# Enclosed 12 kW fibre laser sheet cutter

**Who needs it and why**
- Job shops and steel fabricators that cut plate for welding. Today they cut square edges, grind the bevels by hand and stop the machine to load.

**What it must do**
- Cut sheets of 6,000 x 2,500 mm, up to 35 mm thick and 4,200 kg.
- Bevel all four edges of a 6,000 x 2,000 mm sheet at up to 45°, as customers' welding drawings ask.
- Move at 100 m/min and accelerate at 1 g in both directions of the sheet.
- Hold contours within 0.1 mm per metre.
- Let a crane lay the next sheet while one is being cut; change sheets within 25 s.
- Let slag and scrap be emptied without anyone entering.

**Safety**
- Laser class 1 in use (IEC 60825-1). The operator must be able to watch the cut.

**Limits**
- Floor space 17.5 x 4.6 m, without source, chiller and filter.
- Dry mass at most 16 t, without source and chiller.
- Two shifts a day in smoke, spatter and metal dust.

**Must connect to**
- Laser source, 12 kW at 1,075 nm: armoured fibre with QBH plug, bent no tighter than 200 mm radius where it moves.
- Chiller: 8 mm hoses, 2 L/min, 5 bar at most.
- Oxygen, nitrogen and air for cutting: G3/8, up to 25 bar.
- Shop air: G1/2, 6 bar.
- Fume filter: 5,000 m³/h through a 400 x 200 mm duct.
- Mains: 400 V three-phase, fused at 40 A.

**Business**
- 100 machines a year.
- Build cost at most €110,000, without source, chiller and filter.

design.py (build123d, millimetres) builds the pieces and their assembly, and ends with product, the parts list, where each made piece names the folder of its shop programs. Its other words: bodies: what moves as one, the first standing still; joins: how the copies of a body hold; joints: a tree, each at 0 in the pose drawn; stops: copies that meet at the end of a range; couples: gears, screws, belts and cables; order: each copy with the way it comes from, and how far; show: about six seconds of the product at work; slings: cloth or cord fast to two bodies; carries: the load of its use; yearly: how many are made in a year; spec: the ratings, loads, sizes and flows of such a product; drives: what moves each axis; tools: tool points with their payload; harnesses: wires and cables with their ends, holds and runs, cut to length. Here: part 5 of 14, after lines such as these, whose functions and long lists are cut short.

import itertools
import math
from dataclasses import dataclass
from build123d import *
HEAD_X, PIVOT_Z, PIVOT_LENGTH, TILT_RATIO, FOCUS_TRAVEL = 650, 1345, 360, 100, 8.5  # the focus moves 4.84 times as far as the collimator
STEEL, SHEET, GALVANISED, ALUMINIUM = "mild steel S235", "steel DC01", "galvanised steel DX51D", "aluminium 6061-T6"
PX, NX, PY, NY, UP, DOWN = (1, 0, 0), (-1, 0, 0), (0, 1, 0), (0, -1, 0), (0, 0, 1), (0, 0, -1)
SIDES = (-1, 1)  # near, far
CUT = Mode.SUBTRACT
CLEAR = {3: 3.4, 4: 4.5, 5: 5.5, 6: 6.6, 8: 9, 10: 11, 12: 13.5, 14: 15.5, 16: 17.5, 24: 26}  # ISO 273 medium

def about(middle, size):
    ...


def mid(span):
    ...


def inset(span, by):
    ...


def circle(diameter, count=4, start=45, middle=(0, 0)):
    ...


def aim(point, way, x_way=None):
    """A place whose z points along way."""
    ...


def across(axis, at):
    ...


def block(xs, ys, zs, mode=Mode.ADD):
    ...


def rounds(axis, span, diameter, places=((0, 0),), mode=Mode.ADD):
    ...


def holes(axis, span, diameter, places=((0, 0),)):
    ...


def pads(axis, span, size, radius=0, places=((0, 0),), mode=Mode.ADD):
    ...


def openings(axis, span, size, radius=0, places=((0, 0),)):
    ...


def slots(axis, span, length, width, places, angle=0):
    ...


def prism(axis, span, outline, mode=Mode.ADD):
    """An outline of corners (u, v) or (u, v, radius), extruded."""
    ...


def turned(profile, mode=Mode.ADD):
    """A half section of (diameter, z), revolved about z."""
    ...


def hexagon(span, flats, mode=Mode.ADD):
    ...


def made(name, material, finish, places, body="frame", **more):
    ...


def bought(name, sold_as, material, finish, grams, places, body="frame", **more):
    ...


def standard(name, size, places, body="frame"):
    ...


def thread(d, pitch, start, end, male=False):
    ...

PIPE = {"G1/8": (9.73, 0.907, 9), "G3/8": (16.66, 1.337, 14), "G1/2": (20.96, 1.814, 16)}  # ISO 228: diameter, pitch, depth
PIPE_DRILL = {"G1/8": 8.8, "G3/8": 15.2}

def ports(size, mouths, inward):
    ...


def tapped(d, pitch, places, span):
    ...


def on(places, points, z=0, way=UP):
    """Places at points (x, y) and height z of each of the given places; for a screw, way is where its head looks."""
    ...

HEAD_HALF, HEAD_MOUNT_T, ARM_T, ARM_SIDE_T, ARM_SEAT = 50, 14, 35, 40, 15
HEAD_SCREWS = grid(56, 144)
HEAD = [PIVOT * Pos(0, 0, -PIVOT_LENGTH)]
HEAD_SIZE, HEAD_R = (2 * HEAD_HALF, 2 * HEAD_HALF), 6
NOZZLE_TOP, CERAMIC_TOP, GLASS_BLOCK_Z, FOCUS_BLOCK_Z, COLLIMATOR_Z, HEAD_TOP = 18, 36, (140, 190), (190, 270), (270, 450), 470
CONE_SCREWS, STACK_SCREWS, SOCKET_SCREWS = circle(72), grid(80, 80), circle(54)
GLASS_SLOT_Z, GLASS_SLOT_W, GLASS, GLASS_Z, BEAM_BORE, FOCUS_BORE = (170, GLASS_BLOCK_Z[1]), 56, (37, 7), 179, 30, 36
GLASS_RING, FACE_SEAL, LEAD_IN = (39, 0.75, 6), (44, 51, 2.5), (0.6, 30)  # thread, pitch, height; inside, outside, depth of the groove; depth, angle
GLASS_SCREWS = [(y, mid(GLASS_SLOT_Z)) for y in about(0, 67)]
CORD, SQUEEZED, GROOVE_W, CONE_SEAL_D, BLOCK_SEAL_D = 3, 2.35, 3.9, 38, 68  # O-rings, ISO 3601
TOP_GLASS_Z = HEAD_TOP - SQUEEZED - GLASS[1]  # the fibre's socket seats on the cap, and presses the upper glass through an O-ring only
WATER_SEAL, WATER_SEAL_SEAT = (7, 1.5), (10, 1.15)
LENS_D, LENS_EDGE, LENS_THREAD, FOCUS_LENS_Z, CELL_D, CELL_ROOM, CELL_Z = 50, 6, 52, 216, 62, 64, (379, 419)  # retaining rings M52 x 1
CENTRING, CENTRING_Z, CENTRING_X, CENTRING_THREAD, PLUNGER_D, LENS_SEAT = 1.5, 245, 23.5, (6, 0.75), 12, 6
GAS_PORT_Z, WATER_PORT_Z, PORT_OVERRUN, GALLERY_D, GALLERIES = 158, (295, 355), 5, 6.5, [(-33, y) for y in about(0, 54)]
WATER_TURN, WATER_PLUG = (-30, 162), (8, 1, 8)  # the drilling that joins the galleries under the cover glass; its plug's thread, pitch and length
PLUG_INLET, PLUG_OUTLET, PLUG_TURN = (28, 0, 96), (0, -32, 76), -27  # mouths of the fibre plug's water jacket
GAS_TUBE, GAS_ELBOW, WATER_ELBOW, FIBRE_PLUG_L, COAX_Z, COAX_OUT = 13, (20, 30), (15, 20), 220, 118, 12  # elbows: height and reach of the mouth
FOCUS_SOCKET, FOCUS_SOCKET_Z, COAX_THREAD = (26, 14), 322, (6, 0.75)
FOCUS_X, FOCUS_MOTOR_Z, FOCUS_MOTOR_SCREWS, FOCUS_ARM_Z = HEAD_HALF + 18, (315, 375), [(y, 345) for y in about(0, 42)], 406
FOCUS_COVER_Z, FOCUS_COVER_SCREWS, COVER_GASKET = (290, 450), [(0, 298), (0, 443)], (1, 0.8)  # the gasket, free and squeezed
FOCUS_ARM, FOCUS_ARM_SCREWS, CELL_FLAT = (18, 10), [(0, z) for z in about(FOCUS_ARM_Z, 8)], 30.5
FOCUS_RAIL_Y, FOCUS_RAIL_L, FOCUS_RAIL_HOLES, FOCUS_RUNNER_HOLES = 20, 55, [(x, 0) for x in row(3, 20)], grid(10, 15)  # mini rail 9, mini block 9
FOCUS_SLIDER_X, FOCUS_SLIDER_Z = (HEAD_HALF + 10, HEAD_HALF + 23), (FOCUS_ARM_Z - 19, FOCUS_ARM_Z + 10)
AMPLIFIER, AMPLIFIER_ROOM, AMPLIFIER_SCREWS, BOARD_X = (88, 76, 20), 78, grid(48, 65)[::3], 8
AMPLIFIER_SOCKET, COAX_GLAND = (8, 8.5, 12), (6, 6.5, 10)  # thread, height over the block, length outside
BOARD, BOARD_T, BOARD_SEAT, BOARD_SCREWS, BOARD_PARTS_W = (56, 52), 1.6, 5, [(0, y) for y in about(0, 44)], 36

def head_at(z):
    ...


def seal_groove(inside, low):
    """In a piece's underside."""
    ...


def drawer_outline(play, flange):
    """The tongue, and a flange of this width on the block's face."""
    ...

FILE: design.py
def seal_lead_ins(face, sense, bore):
    """Where the drawer's seal slides onto a block's face, and over its bore; sense is the way into the block."""
    depth, length = sense * LEAD_IN[0], LEAD_IN[0] / math.tan(math.radians(LEAD_IN[1]))
    prism("Y", about(0, FACE_SEAL[1] + 1), [(HEAD_HALF - length, face), (HEAD_HALF, face + depth), (HEAD_HALF, face)], CUT)
    turned([(0, face), (bore + 2 * length, face), (bore, face + depth), (0, face + depth)], CUT)


def make_glass_block():
    low, floor, (port, _, port_depth) = GLASS_BLOCK_Z[0], GLASS_SLOT_Z[0], PIPE["G3/8"]
    with BuildPart() as body:
        pads("Z", GLASS_BLOCK_Z, HEAD_SIZE, HEAD_R)
        holes("Z", GLASS_BLOCK_Z, BEAM_BORE)
        prism("Z", GLASS_SLOT_Z, drawer_outline(0, HEAD_SIZE[1]), CUT)
        seal_lead_ins(floor, -1, BEAM_BORE)
        seal_groove(CONE_SEAL_D, low)
        holes("Z", (WATER_TURN[1] - 2, GLASS_BLOCK_Z[1]), GALLERY_D, GALLERIES)
        holes("Y", (-HEAD_HALF, GALLERIES[1][1] + PORT_OVERRUN), WATER_PLUG[0] - WATER_PLUG[1], [WATER_TURN])
        holes("Y", (-HEAD_HALF, WATER_PLUG[2] + 2 - HEAD_HALF), WATER_PLUG[0], [WATER_TURN])
        holes("Z", GLASS_BLOCK_Z, CLEAR[6], STACK_SCREWS)
        holes("Z", (low, low + 14), 5, CONE_SCREWS)
        holes("X", (HEAD_HALF - 9, HEAD_HALF), 4, GLASS_SCREWS)
        holes("Y", (-HEAD_HALF, port_depth - HEAD_HALF), port, [(0, GAS_PORT_Z)])  # G3/8 port: the gas enters under the glass
        holes("Y", (-HEAD_HALF, 0), PIPE_DRILL["G3/8"], [(0, GAS_PORT_Z)])
    return body.part
made("Glass block", ALUMINIUM, "black anodised aluminium", HEAD, "head", threads=ports("G3/8", [(0, -HEAD_HALF, GAS_PORT_Z)], PY))


def make_glass_drawer():
    """A cartridge: a threaded ring clamps the glass against its shoulder through an O-ring, and a sliding seal lies in each face."""
    span, (inside, outside, depth) = inset(GLASS_SLOT_Z, 0.05), FACE_SEAL
    with BuildPart() as drawer:
        prism("Z", span, drawer_outline(0.2, 84))
        holes("Z", span, BEAM_BORE)
        holes("Z", (span[0], GLASS_Z + GLASS[1]), GLASS[0] + 0.1)
        holes("Z", (span[0], GLASS_Z - SQUEEZED), GLASS_RING[0])
        for face, floor in zip(GLASS_SLOT_Z, inset(GLASS_SLOT_Z, depth)):
            turned([(inside, face), (outside, face), (outside, floor), (inside, floor)], CUT)
        holes("X", (HEAD_HALF, HEAD_HALF + 6), CLEAR[4], GLASS_SCREWS)
    return drawer.part


made("Glass drawer", ALUMINIUM, "aluminium", HEAD, "head")
standard("Glass drawer screw", "ISO4762 M4x12", [HEAD[0] * aim((HEAD_HALF + 6, y, z), PX) for y, z in GLASS_SCREWS], "head")


def retaining_ring(outside, inside, height):
    with BuildPart() as ring:
        turned([(inside, 0), (outside, 0), (outside, height), (inside, height)])
        block(about(0, outside), about(0, 2), (height - 1.5, height), CUT)
    return ring.part


def make_glass_ring():
    """Its plain nose passes the thread's run-out and seats on the shoulder, which sets the O-ring's squeeze."""
    size, pitch, height = GLASS_RING
    with BuildPart() as ring:
        add(retaining_ring(size, BEAM_BORE, height))
        turned([(size - 1, 0), (size, 0), (size, 2 * pitch), (size - 1, 2 * pitch)], CUT)
    return ring.part


bought("Glass ring", "window retaining ring M39 x 0.75", "stainless steel", "stainless steel", 22, on(HEAD, [(0, 0)], GLASS_Z - SQUEEZED, DOWN), "head",
       threads=[thread(*GLASS_RING[:2], (0, 0, 2 * GLASS_RING[1]), (0, 0, GLASS_RING[2]), True)])


def make_drawer_seal():
    """Its heel grips in the groove; its round lip is drawn free, 0.4 into the block."""
    inside, outside, depth = FACE_SEAL
    height = depth + 0.4
    with BuildPart() as seal:
        turned([(inside + 0.6, 0), (outside, 0), (outside, height), (inside + 0.6, height)])
        fillet(seal.edges().group_by(Axis.Z)[-1], 1)
    return seal.part


bought("Drawer seal", "spring-energised PTFE face seal 51 x 44.6 x 2.9, 40 bar, for oxygen", "PTFE", "white plastic", 3,
       [HEAD[0] * aim((0, 0, z), way) for z, way in zip(inset(GLASS_SLOT_Z, FACE_SEAL[2]), (DOWN, UP))], "head", flexible=True)


def make_cover_glass():
    with BuildPart() as glass:
        rounds("Z", (0, GLASS[1]), GLASS[0])
    return glass.part
bought("Cover glass", "fused silica protective window 37 x 7, coated for 1075 nm", "quartz glass", "clear", 17, head_at(GLASS_Z) + head_at(TOP_GLASS_Z), "head")


def make_focus_block():
    low = FOCUS_BLOCK_Z[0]
    with BuildPart() as body:
        pads("Z", FOCUS_BLOCK_Z, HEAD_SIZE, HEAD_R)
        holes("Z", FOCUS_BLOCK_Z, FOCUS_BORE)
        seal_lead_ins(low, 1, FOCUS_BORE)
        holes("Z", FOCUS_BLOCK_Z, GALLERY_D, GALLERIES)
        for seat in zip(FOCUS_BLOCK_Z, inset(FOCUS_BLOCK_Z, WATER_SEAL_SEAT[1])):
            holes("Z", seat, WATER_SEAL_SEAT[0], GALLERIES)
        holes("Z", (FOCUS_LENS_Z - LENS_SEAT, FOCUS_BLOCK_Z[1]), CELL_D + 2 * CENTRING)
        holes("Y", (-HEAD_HALF, -16), CENTRING_THREAD[0], [(side * CENTRING_X, CENTRING_Z) for side in SIDES])
        holes("Y", (0, HEAD_HALF), PLUNGER_D, [(0, CENTRING_Z)])
        holes("X", (HEAD_HALF - 8, HEAD_HALF), 3, [(y, mid(FOCUS_BLOCK_Z) + z) for y, z in AMPLIFIER_SCREWS])
        holes("Z", FOCUS_BLOCK_Z, CLEAR[6], STACK_SCREWS)
    return body.part
made("Focus block", ALUMINIUM, "aluminium", HEAD, "head")
standard("Stack screw", "ISO4762 M6x140", on(HEAD, STACK_SCREWS, GLASS_BLOCK_Z[0], DOWN), "head")


def cell_profile(height):
    """The lens lies on a shoulder at z = 0, under its retaining ring."""
    low, top = -LENS_SEAT, height - LENS_SEAT
    return [(LENS_D - 4, low), (CELL_D - 1, low), (CELL_D, low + 0.5), (CELL_D, top), (LENS_THREAD, top), (LENS_THREAD, 3), (LENS_D + 0.1, 3), (LENS_D + 0.1, 0), (LENS_D - 4, 0)]


def make_centring_cell():
    """Floats under the collimator block; the plunger keeps it on the cones of two screws, which centre the beam in the nozzle."""
    with BuildPart() as cell:
        turned(cell_profile(FOCUS_BLOCK_Z[1] - FOCUS_LENS_Z + LENS_SEAT - 0.15))
    return cell.part
made("Centring cell", "brass C360", "brass", head_at(FOCUS_LENS_Z), "head")

CENTRING_TIP = CENTRING_X - CELL_D / math.sqrt(2)


def make_centring_screw():
    d, (neck, top) = CENTRING_THREAD[0], (35, 43)
    with BuildPart() as screw:
        turned([(0, 0.5), (1, 0.5), (d, d / 2), (d, neck), (16, neck), (16, top - 1), (14, top), (0, top)])
        holes("Z", (neck, top), 2, circle(17, 12))
    return screw.part
bought("Centring screw", "knurled adjusting screw M6 x 0.75 x 35, cone point, with a nylon locking patch", "stainless steel", "stainless steel", 19,
       [HEAD[0] * aim((side * CENTRING_X, CENTRING_TIP, CENTRING_Z), NY) for side in SIDES], "head", threads=[thread(*CENTRING_THREAD, (0, 0, 35), (0, 0, 3), True)])


def make_centring_plunger():
    """Its pin is pushed in by 2 of 4."""
    with BuildPart() as plunger:
        turned([(0, 0), (4, 0), (6, 1), (6, 2), (PLUNGER_D, 2), (PLUNGER_D, 30), (0, 30)])
        hexagon((26, 30), 4, CUT)
    return plunger.part
bought("Centring plunger", "spring plunger M12 x 28, pin, socket, steel, 12 to 53 N, with thread lock", "mild steel", "blackened steel", 18,
       [HEAD[0] * aim((0, CELL_D / 2, CENTRING_Z), PY)], "head", threads=[thread(PLUNGER_D, 1.75, (0, 0, 30), (0, 0, 2), True)])


def lens(focal_length):
    """Plano-convex, its flat side on z = 0; the asphere is drawn as its vertex sphere."""
    edge, clear, radius = LENS_EDGE, LENS_D / 2 - 3, 0.45 * focal_length
    crown = radius - math.sqrt(radius ** 2 - clear ** 2)
    with BuildPart() as glass:
        with BuildSketch(Plane.XZ):
            with BuildLine():
                Polyline((0, edge + crown), (0, 0), (LENS_D / 2, 0), (LENS_D / 2, edge), (clear, edge))
                TangentArc((0, edge + crown), (clear, edge), tangent=(1, 0))
            make_face()
        revolve(axis=Axis.Z)
    return glass.part


def make_focusing_lens():
    return lens(220)
bought("Focusing lens", "fused silica aspheric lens 50, focal length 220", "quartz glass", "clear", 31, head_at(FOCUS_LENS_Z), "head")


def make_collimating_lens():
    """Its flat side looks at the fibre, its crown at the parallel beam."""
    return lens(100)
bought("Collimating lens", "fused silica aspheric lens 50, focal length 100", "quartz glass", "clear", 36, on(HEAD, [(0, 0)], CELL_Z[0] + LENS_SEAT + LENS_EDGE, DOWN), "lens cell")


def make_lens_ring():
    return retaining_ring(LENS_THREAD, LENS_D - 4, 5)


bought("Lens ring", "lens retaining ring M52 x 1", "aluminium", "black paint", 6, head_at(FOCUS_LENS_Z + LENS_EDGE) + head_at(CELL_Z[0] + LENS_SEAT + LENS_EDGE), ["head", "lens cell"],
       threads=[thread(52, 1, (0, 0, 0), (0, 0, 5), True)])


def make_collimator_block():
    """The water comes from the fibre's plug to the upper port, runs down past the focusing lens to the cover glass, and back up to the lower port."""
    (low, top), (port, _, port_depth), water_ports = COLLIMATOR_Z, PIPE["G1/8"], [(GALLERIES[0][0], z) for z in WATER_PORT_Z]
    with BuildPart() as body:
        pads("Z", COLLIMATOR_Z, HEAD_SIZE, HEAD_R)
        holes("Z", COLLIMATOR_Z, LENS_D - 4)
        holes("Z", (CELL_Z[0] - FOCUS_TRAVEL - 1.5, top), CELL_ROOM)
        slots("X", (0, HEAD_HALF), 2 * FOCUS_TRAVEL + FOCUS_ARM[0], FOCUS_ARM[1] + 2, [(0, FOCUS_ARM_Z)], 90)
        holes("X", (HEAD_HALF - 8, HEAD_HALF), 3, [(FOCUS_RAIL_Y, FOCUS_ARM_Z + z) for z, _ in FOCUS_RAIL_HOLES])
        seal_groove(BLOCK_SEAL_D, low)
        holes("Z", (low, low + 13), 6, STACK_SCREWS)
        holes("Z", (top - 13, top), 6, STACK_SCREWS)
        holes("Y", (HEAD_HALF - 16, HEAD_HALF), 6, [(x, PIVOT_LENGTH + z) for x, z in HEAD_SCREWS])
        holes("X", (HEAD_HALF - 10, HEAD_HALF), 4, FOCUS_MOTOR_SCREWS + FOCUS_COVER_SCREWS)
        holes("Y", (-HEAD_HALF, port_depth - HEAD_HALF), port, water_ports)  # G1/8 ports
        for (x, y), z in zip(GALLERIES, WATER_PORT_Z):
            holes("Y", (-HEAD_HALF, y + PORT_OVERRUN), PIPE_DRILL["G1/8"], [(x, z)])
            holes("Z", (low, z), GALLERY_D, [(x, y)])
    return body.part
made("Collimator block", ALUMINIUM, "black anodised aluminium", HEAD, "head",
     threads=ports("G1/8", [(GALLERIES[0][0], -HEAD_HALF, z) for z in WATER_PORT_Z], PY))


def make_water_plug():
    with BuildPart() as plug:
        rounds("Z", (-WATER_PLUG[2], 0), WATER_PLUG[0])
        hexagon((-4, 0), 4, CUT)
    return plug.part


bought("Water plug", "socket pipe plug DIN 906 M8 x 1, pre-coated with thread sealant", "stainless steel", "stainless steel", 3, [HEAD[0] * aim((WATER_TURN[0], -HEAD_HALF, WATER_TURN[1]), NY)], "head",
       threads=[thread(*WATER_PLUG[:2], (0, 0, 0), (0, 0, -WATER_PLUG[2]), True)])


def elbow(size, tube, bore, mouth):
    """Its swivel takes the tube from +x."""
    (d, _, depth), (height, reach), flats = PIPE[size], mouth, tube + 7
    with BuildPart() as fitting:
        rounds("Z", (3 - depth, height + tube / 2 + 3), d)
        hexagon((0, 6), flats)
        rounds("X", (-d / 2 - 1, reach), tube + 5, [(0, height)])
        holes("Z", (3 - depth, height + 1), tube - 3)
        holes("X", (1 - tube / 2, reach), bore, [(0, height)])
    return fitting.part


def elbows(name, size, tube, grams, places):
    d, pitch, depth = PIPE[size]
    bought(name, f"swivel elbow fitting {size} for tube {tube}, 25 bar, with sealing ring", "brass, nickel plated", "nickel", grams, places, "head",
           threads=[thread(d, pitch, (0, 0, 0), (0, 0, 3 - depth), True)])


def make_gas_elbow():
    return elbow("G3/8", GAS_TUBE, 8, GAS_ELBOW)
elbows("Gas elbow", "G3/8", GAS_TUBE, 85, [HEAD[0] * aim((0, -HEAD_HALF, GAS_PORT_Z), NY, UP)])


def make_water_elbow():
    return elbow("G1/8", 8, 6, WATER_ELBOW)
elbows("Water elbow", "G1/8", 8, 28, [HEAD[0] * aim((GALLERIES[0][0], -HEAD_HALF, z), NY, UP) * Rot(0, 0, turn) for z, turn in zip(WATER_PORT_Z, (-20, 0))])


def make_lens_cell():
    """Hangs on the focus arm, and touches the bore nowhere."""
    with BuildPart() as cell:
        turned([(d, CELL_Z[0] + LENS_SEAT + z) for d, z in cell_profile(CELL_Z[1] - CELL_Z[0])])
        block((CELL_FLAT, CELL_D), about(0, CELL_D), CELL_Z, CUT)
        holes("X", (0, CELL_D), 3, FOCUS_ARM_SCREWS)
    return cell.part


made("Lens cell", "brass C360", "brass", HEAD, "lens cell")


def make_focus_arm():
    """Reaches through the block's slot, whose ends stop it."""
    span = (CELL_FLAT, FOCUS_SLIDER_X[0])
    with BuildPart() as arm:
        with BuildSketch(across("X", span[0])):
            with Locations((0, FOCUS_ARM_Z)):
                SlotOverall(*FOCUS_ARM, rotation=90)
        extrude(amount=span[1] - span[0])
        holes("X", span, CLEAR[3], FOCUS_ARM_SCREWS)
    return arm.part


made("Focus arm", ALUMINIUM, "aluminium", HEAD, "lens cell")
FOCUS_GUIDE, FOCUS_GUIDE_PLACE = f"miniature profile rail and carriage 9, stainless, {FOCUS_RAIL_L} long, 1.86 kN", [HEAD[0] * aim((HEAD_HALF, FOCUS_RAIL_Y, FOCUS_ARM_Z), PX, UP)]


def make_focus_rail():
    with BuildPart() as rail:
        pads("Z", (0, 6.5), (FOCUS_RAIL_L, 9))
        holes("Z", (0, 6.5), 3.5, FOCUS_RAIL_HOLES)
        holes("Z", (3, 6.5), 6, FOCUS_RAIL_HOLES)
        openings("X", about(0, FOCUS_RAIL_L), (1.4, 1.4), 0, [(side * 4.5, 4.5) for side in SIDES])  # ball tracks
    return rail.part


bought("Focus rail", FOCUS_GUIDE, "stainless steel", "ground steel", 21, FOCUS_GUIDE_PLACE, "head")
standard("Focus rail screw", "ISO4762 M3x8", on(FOCUS_GUIDE_PLACE, FOCUS_RAIL_HOLES, 3), "head")


def make_focus_carriage():
    with BuildPart() as carriage:
        pads("Z", (2, 10), (29, 20))
        openings("Z", (2, 6.55), (29, 9.1))
        pads("X", about(0, 29), (1.3, 1.3), 0, [(side * 4.5, 4.5) for side in SIDES])
        holes("Z", (6.5, 10), 3, FOCUS_RUNNER_HOLES)
    return carriage.part


bought("Focus carriage", FOCUS_GUIDE, "stainless steel", "ground steel", 16, FOCUS_GUIDE_PLACE, "lens cell", threads=tapped(3, 0.5, FOCUS_RUNNER_HOLES, (10, 6.5)))


def make_focus_slider():
    """On the ball guide: it carries the arm, and the actuator's rod screws into it from below."""
    (_, face), (low, top) = FOCUS_SLIDER_X, FOCUS_SLIDER_Z
    with BuildPart() as slider:
        pads("X", FOCUS_SLIDER_X, (FOCUS_RAIL_Y + 20, top - low), 3, [(FOCUS_RAIL_Y / 2 + 2, mid(FOCUS_SLIDER_Z))])
        holes("X", FOCUS_SLIDER_X, CLEAR[3], FOCUS_ARM_SCREWS + [(FOCUS_RAIL_Y + y, FOCUS_ARM_Z + z) for z, y in FOCUS_RUNNER_HOLES])
        holes("X", (face - 1.5, face), 6.5, FOCUS_ARM_SCREWS)
        holes("Z", (low, low + 10), 4, [(FOCUS_X, 0)])
    return slider.part


made("Focus slider", ALUMINIUM, "aluminium", HEAD, "lens cell")
standard("Focus slider screw", "ISO4762 M3x16", on(FOCUS_GUIDE_PLACE, FOCUS_RUNNER_HOLES, FOCUS_SLIDER_X[1] - HEAD_HALF), "lens cell")
standard("Focus arm screw", "ISO4762 M3x45", [HEAD[0] * aim((FOCUS_SLIDER_X[1] - 1.5, y, z), PX) for y, z in FOCUS_ARM_SCREWS], "lens cell")
FOCUS_ACTUATOR = "captive linear stepper actuator 28 with encoder, 24 V, stroke 19, 40 N"


def make_focus_motor():
    with BuildPart() as case:
        pads("Z", FOCUS_MOTOR_Z, (28, 28), 3, [(FOCUS_X, 0)])
        block((HEAD_HALF, HEAD_HALF + 4), about(0, 52), inset(FOCUS_MOTOR_Z, 10))
        holes("X", (HEAD_HALF, HEAD_HALF + 4), CLEAR[4], FOCUS_MOTOR_SCREWS)
        block((HEAD_HALF, HEAD_HALF + FOCUS_SOCKET[0] - 0.2), (5 - HEAD_HALF, -10), about(FOCUS_SOCKET_Z, FOCUS_SOCKET[1] - 0.4))  # its M12 socket closes the cover's notch
        holes("Z", (FOCUS_MOTOR_Z[0] + 5, FOCUS_MOTOR_Z[1]), 4.1, [(FOCUS_X, 0)])
    return case.part
bought("Focus motor", FOCUS_ACTUATOR, "aluminium and steel", "black paint", 180, HEAD, "head")
standard("Focus motor screw", "ISO4762 M4x12", [HEAD[0] * aim((HEAD_HALF + 4, y, z), PX) for y, z in FOCUS_MOTOR_SCREWS], "head")


def make_focus_motor_rod():
    with BuildPart() as rod:
        rounds("Z", (-52, 7), 4)
    return rod.part
bought("Focus motor rod", FOCUS_ACTUATOR, "stainless steel", "steel", 6, [HEAD[0] * Pos(FOCUS_X, 0, FOCUS_SLIDER_Z[0])], "lens cell", threads=[thread(4, 0.7, (0, 0, -3), (0, 0, 7), True)])


def focus_cover_wall(span, floor):
    height = FOCUS_COVER_Z[1] - FOCUS_COVER_Z[0]
    pads("X", span, (84, height), 8, [(0, mid(FOCUS_COVER_Z))])
    openings("X", (span[0], floor), (76, height - 28), 8, [(0, mid(FOCUS_COVER_Z))])
    block((span[0], HEAD_HALF + FOCUS_SOCKET[0]), (-HEAD_HALF, 0), about(FOCUS_SOCKET_Z, FOCUS_SOCKET[1]), CUT)
    holes("X", span, CLEAR[4], FOCUS_COVER_SCREWS)


def make_focus_gasket():
    """Drawn free, about the middle of the gap that squeezes it."""
    span = about(HEAD_HALF + COVER_GASKET[1] / 2, COVER_GASKET[0])
    with BuildPart() as gasket:
        focus_cover_wall(span, span[1])
    return gasket.part


made("Focus gasket", "rubber EPDM", "black rubber", HEAD, "head")


def make_focus_cover():
    front = HEAD_HALF + 38
    with BuildPart() as cover:
        focus_cover_wall((HEAD_HALF + COVER_GASKET[1], front), front - 3)
    return cover.part


made("Focus cover", ALUMINIUM, "aluminium", HEAD, "head")
standard("Focus cover screw", "ISO4762 M4x45", [HEAD[0] * aim((HEAD_HALF + 38, y, z), PX) for y, z in FOCUS_COVER_SCREWS], "head")


def make_head_cap():
    span = (COLLIMATOR_Z[1], HEAD_TOP)
    with BuildPart() as cap:
        pads("Z", span, HEAD_SIZE, HEAD_R)
        holes("Z", span, BEAM_BORE)
        seal_groove(BLOCK_SEAL_D, span[0])
        holes("Z", (TOP_GLASS_Z, HEAD_TOP), GLASS[0] + 0.1)
        holes("Z", span, CLEAR[6], STACK_SCREWS)
        holes("Z", (HEAD_TOP - 10, HEAD_TOP), 11, STACK_SCREWS)
        holes("Z", (HEAD_TOP - 10, HEAD_TOP), 4, SOCKET_SCREWS)
    return cap.part
made("Head cap", ALUMINIUM, "aluminium", HEAD, "head")
standard("Head cap screw", "ISO4762 M6x20", on(HEAD, STACK_SCREWS, HEAD_TOP - 10), "head")


def make_fibre_socket():
    with BuildPart() as socket:
        turned([(14, 0), (64, 0), (64, 4), (40, 4), (40, 35), (45, 35), (45, 60), (20, 60), (20, 15), (14, 15)])
        holes("Z", (0, 4), CLEAR[4], SOCKET_SCREWS)
        block((-25, 0), about(0, 1), (20, 60), CUT)  # the collet's slit
    return socket.part
bought("Fibre socket", "QBH fibre receiver with clamp ring, 15 kW", "stainless steel", "stainless steel", 420, head_at(HEAD_TOP), "head")
standard("Fibre socket screw", "ISO4762 M4x12", on(HEAD, SOCKET_SCREWS, HEAD_TOP + 4), "head")


def make_fibre_plug():
    with BuildPart() as plug:
        turned([(0, 15), (20, 15), (20, 61), (30, 61), (30, FIBRE_PLUG_L - 40), (18, FIBRE_PLUG_L), (0, FIBRE_PLUG_L)])
        rounds("Y", (PLUG_OUTLET[1], 0), 12, [PLUG_OUTLET[::2]])  # water fittings: a straight one and an elbow
        rounds("X", (0, PLUG_INLET[0]), 10, [(0, PLUG_OUTLET[2])])
        rounds("Z", (PLUG_OUTLET[2] - 8, PLUG_INLET[2]), 14, [PLUG_INLET[:2]])
    return plug.part
bought("Fibre plug", "QBH plug of the laser's delivery fibre, 15 kW, water-cooled, with fittings for tube 8", "stainless steel", "stainless steel", 600,
       [head_at(HEAD_TOP)[0] * Rot(0, 0, PLUG_TURN)], "head")


# ---- Height sensor's amplifier: z runs outward from the focus block's face

AMPLIFIER_PLACE = [HEAD[0] * aim((HEAD_HALF, 0, mid(FOCUS_BLOCK_Z)), PX)]


def make_amplifier_case():
    """Shut all round: its rim is bedded on the block in sealant, a sealed socket fills one end and a gland the other."""
    with BuildPart() as case:
        pads("Z", (0, AMPLIFIER[2]), AMPLIFIER[:2], 5)
        openings("Z", (0, BOARD_SEAT), (AMPLIFIER_ROOM, BOARD[1] + 2), 4)
        openings("Z", (0, AMPLIFIER[2] - 3), (AMPLIFIER_ROOM, BOARD_PARTS_W), 4)
        for side, (d, z, _) in zip(SIDES, (AMPLIFIER_SOCKET, COAX_GLAND)):
            holes("X", (0, side * AMPLIFIER[0] / 2), d, [(0, z)])
        holes("Z", (0, BOARD_SEAT + 10), 3, [(BOARD_X + x, y) for x, y in BOARD_SCREWS])
        holes("Z", (0, AMPLIFIER[2]), CLEAR[3], AMPLIFIER_SCREWS)
    return case.part
made("Amplifier case", ALUMINIUM, "aluminium", AMPLIFIER_PLACE, "head")
standard("Amplifier screw", "ISO4762 M3x25", on(AMPLIFIER_PLACE, AMPLIFIER_SCREWS, AMPLIFIER[2]), "head")


AMPLIFIER_WALL = (AMPLIFIER[0] - AMPLIFIER_ROOM) / 2


def make_amplifier_socket():
    d, _, length = AMPLIFIER_SOCKET
    with BuildPart() as socket:
        rounds("Z", (-AMPLIFIER_WALL, length), d)
        hexagon((0, 4), 11)
        holes("Z", (5, length), 6)
    return socket.part


bought("Amplifier socket", "M8 panel socket, 4 poles, M8 x 1, sealed to IP67", "brass, nickel plated", "nickel", 7,
       [AMPLIFIER_PLACE[0] * aim((-AMPLIFIER[0] / 2, 0, AMPLIFIER_SOCKET[1]), NX)], "head", threads=[thread(AMPLIFIER_SOCKET[0], 1, (0, 0, 0), (0, 0, -AMPLIFIER_WALL), True)])


def make_coax_gland():
    d, _, length = COAX_GLAND
    with BuildPart() as gland:
        rounds("Z", (-AMPLIFIER_WALL, length), d)
        for span in ((0, 2.5), (4, length - 1)):
            hexagon(span, 8)
        holes("Z", (-AMPLIFIER_WALL, length), 2.5)
    return gland.part


bought("Coax gland", "miniature cable gland M6 for 2 to 3.2, sealed to IP68", "brass, nickel plated", "nickel", 4,
       [AMPLIFIER_PLACE[0] * aim((AMPLIFIER[0] / 2, 0, COAX_GLAND[1]), PX)], "head", threads=[thread(COAX_GLAND[0], 1, (0, 0, 0), (0, 0, -AMPLIFIER_WALL), True)])


def make_amplifier_board():
    """An oscillator that the nozzle's capacitance to the sheet tunes, and an RS-422 driver that sends its frequency to the height controller."""
    with BuildPart() as board:
        pads("Z", (0, BOARD_T), BOARD, 3)
        holes("Z", (0, BOARD_T), 3.2, BOARD_SCREWS)
    return board.part
made("Amplifier board", "FR4", "green board", on(AMPLIFIER_PLACE, [(BOARD_X, 0)], BOARD_SEAT - BOARD_T), "head")
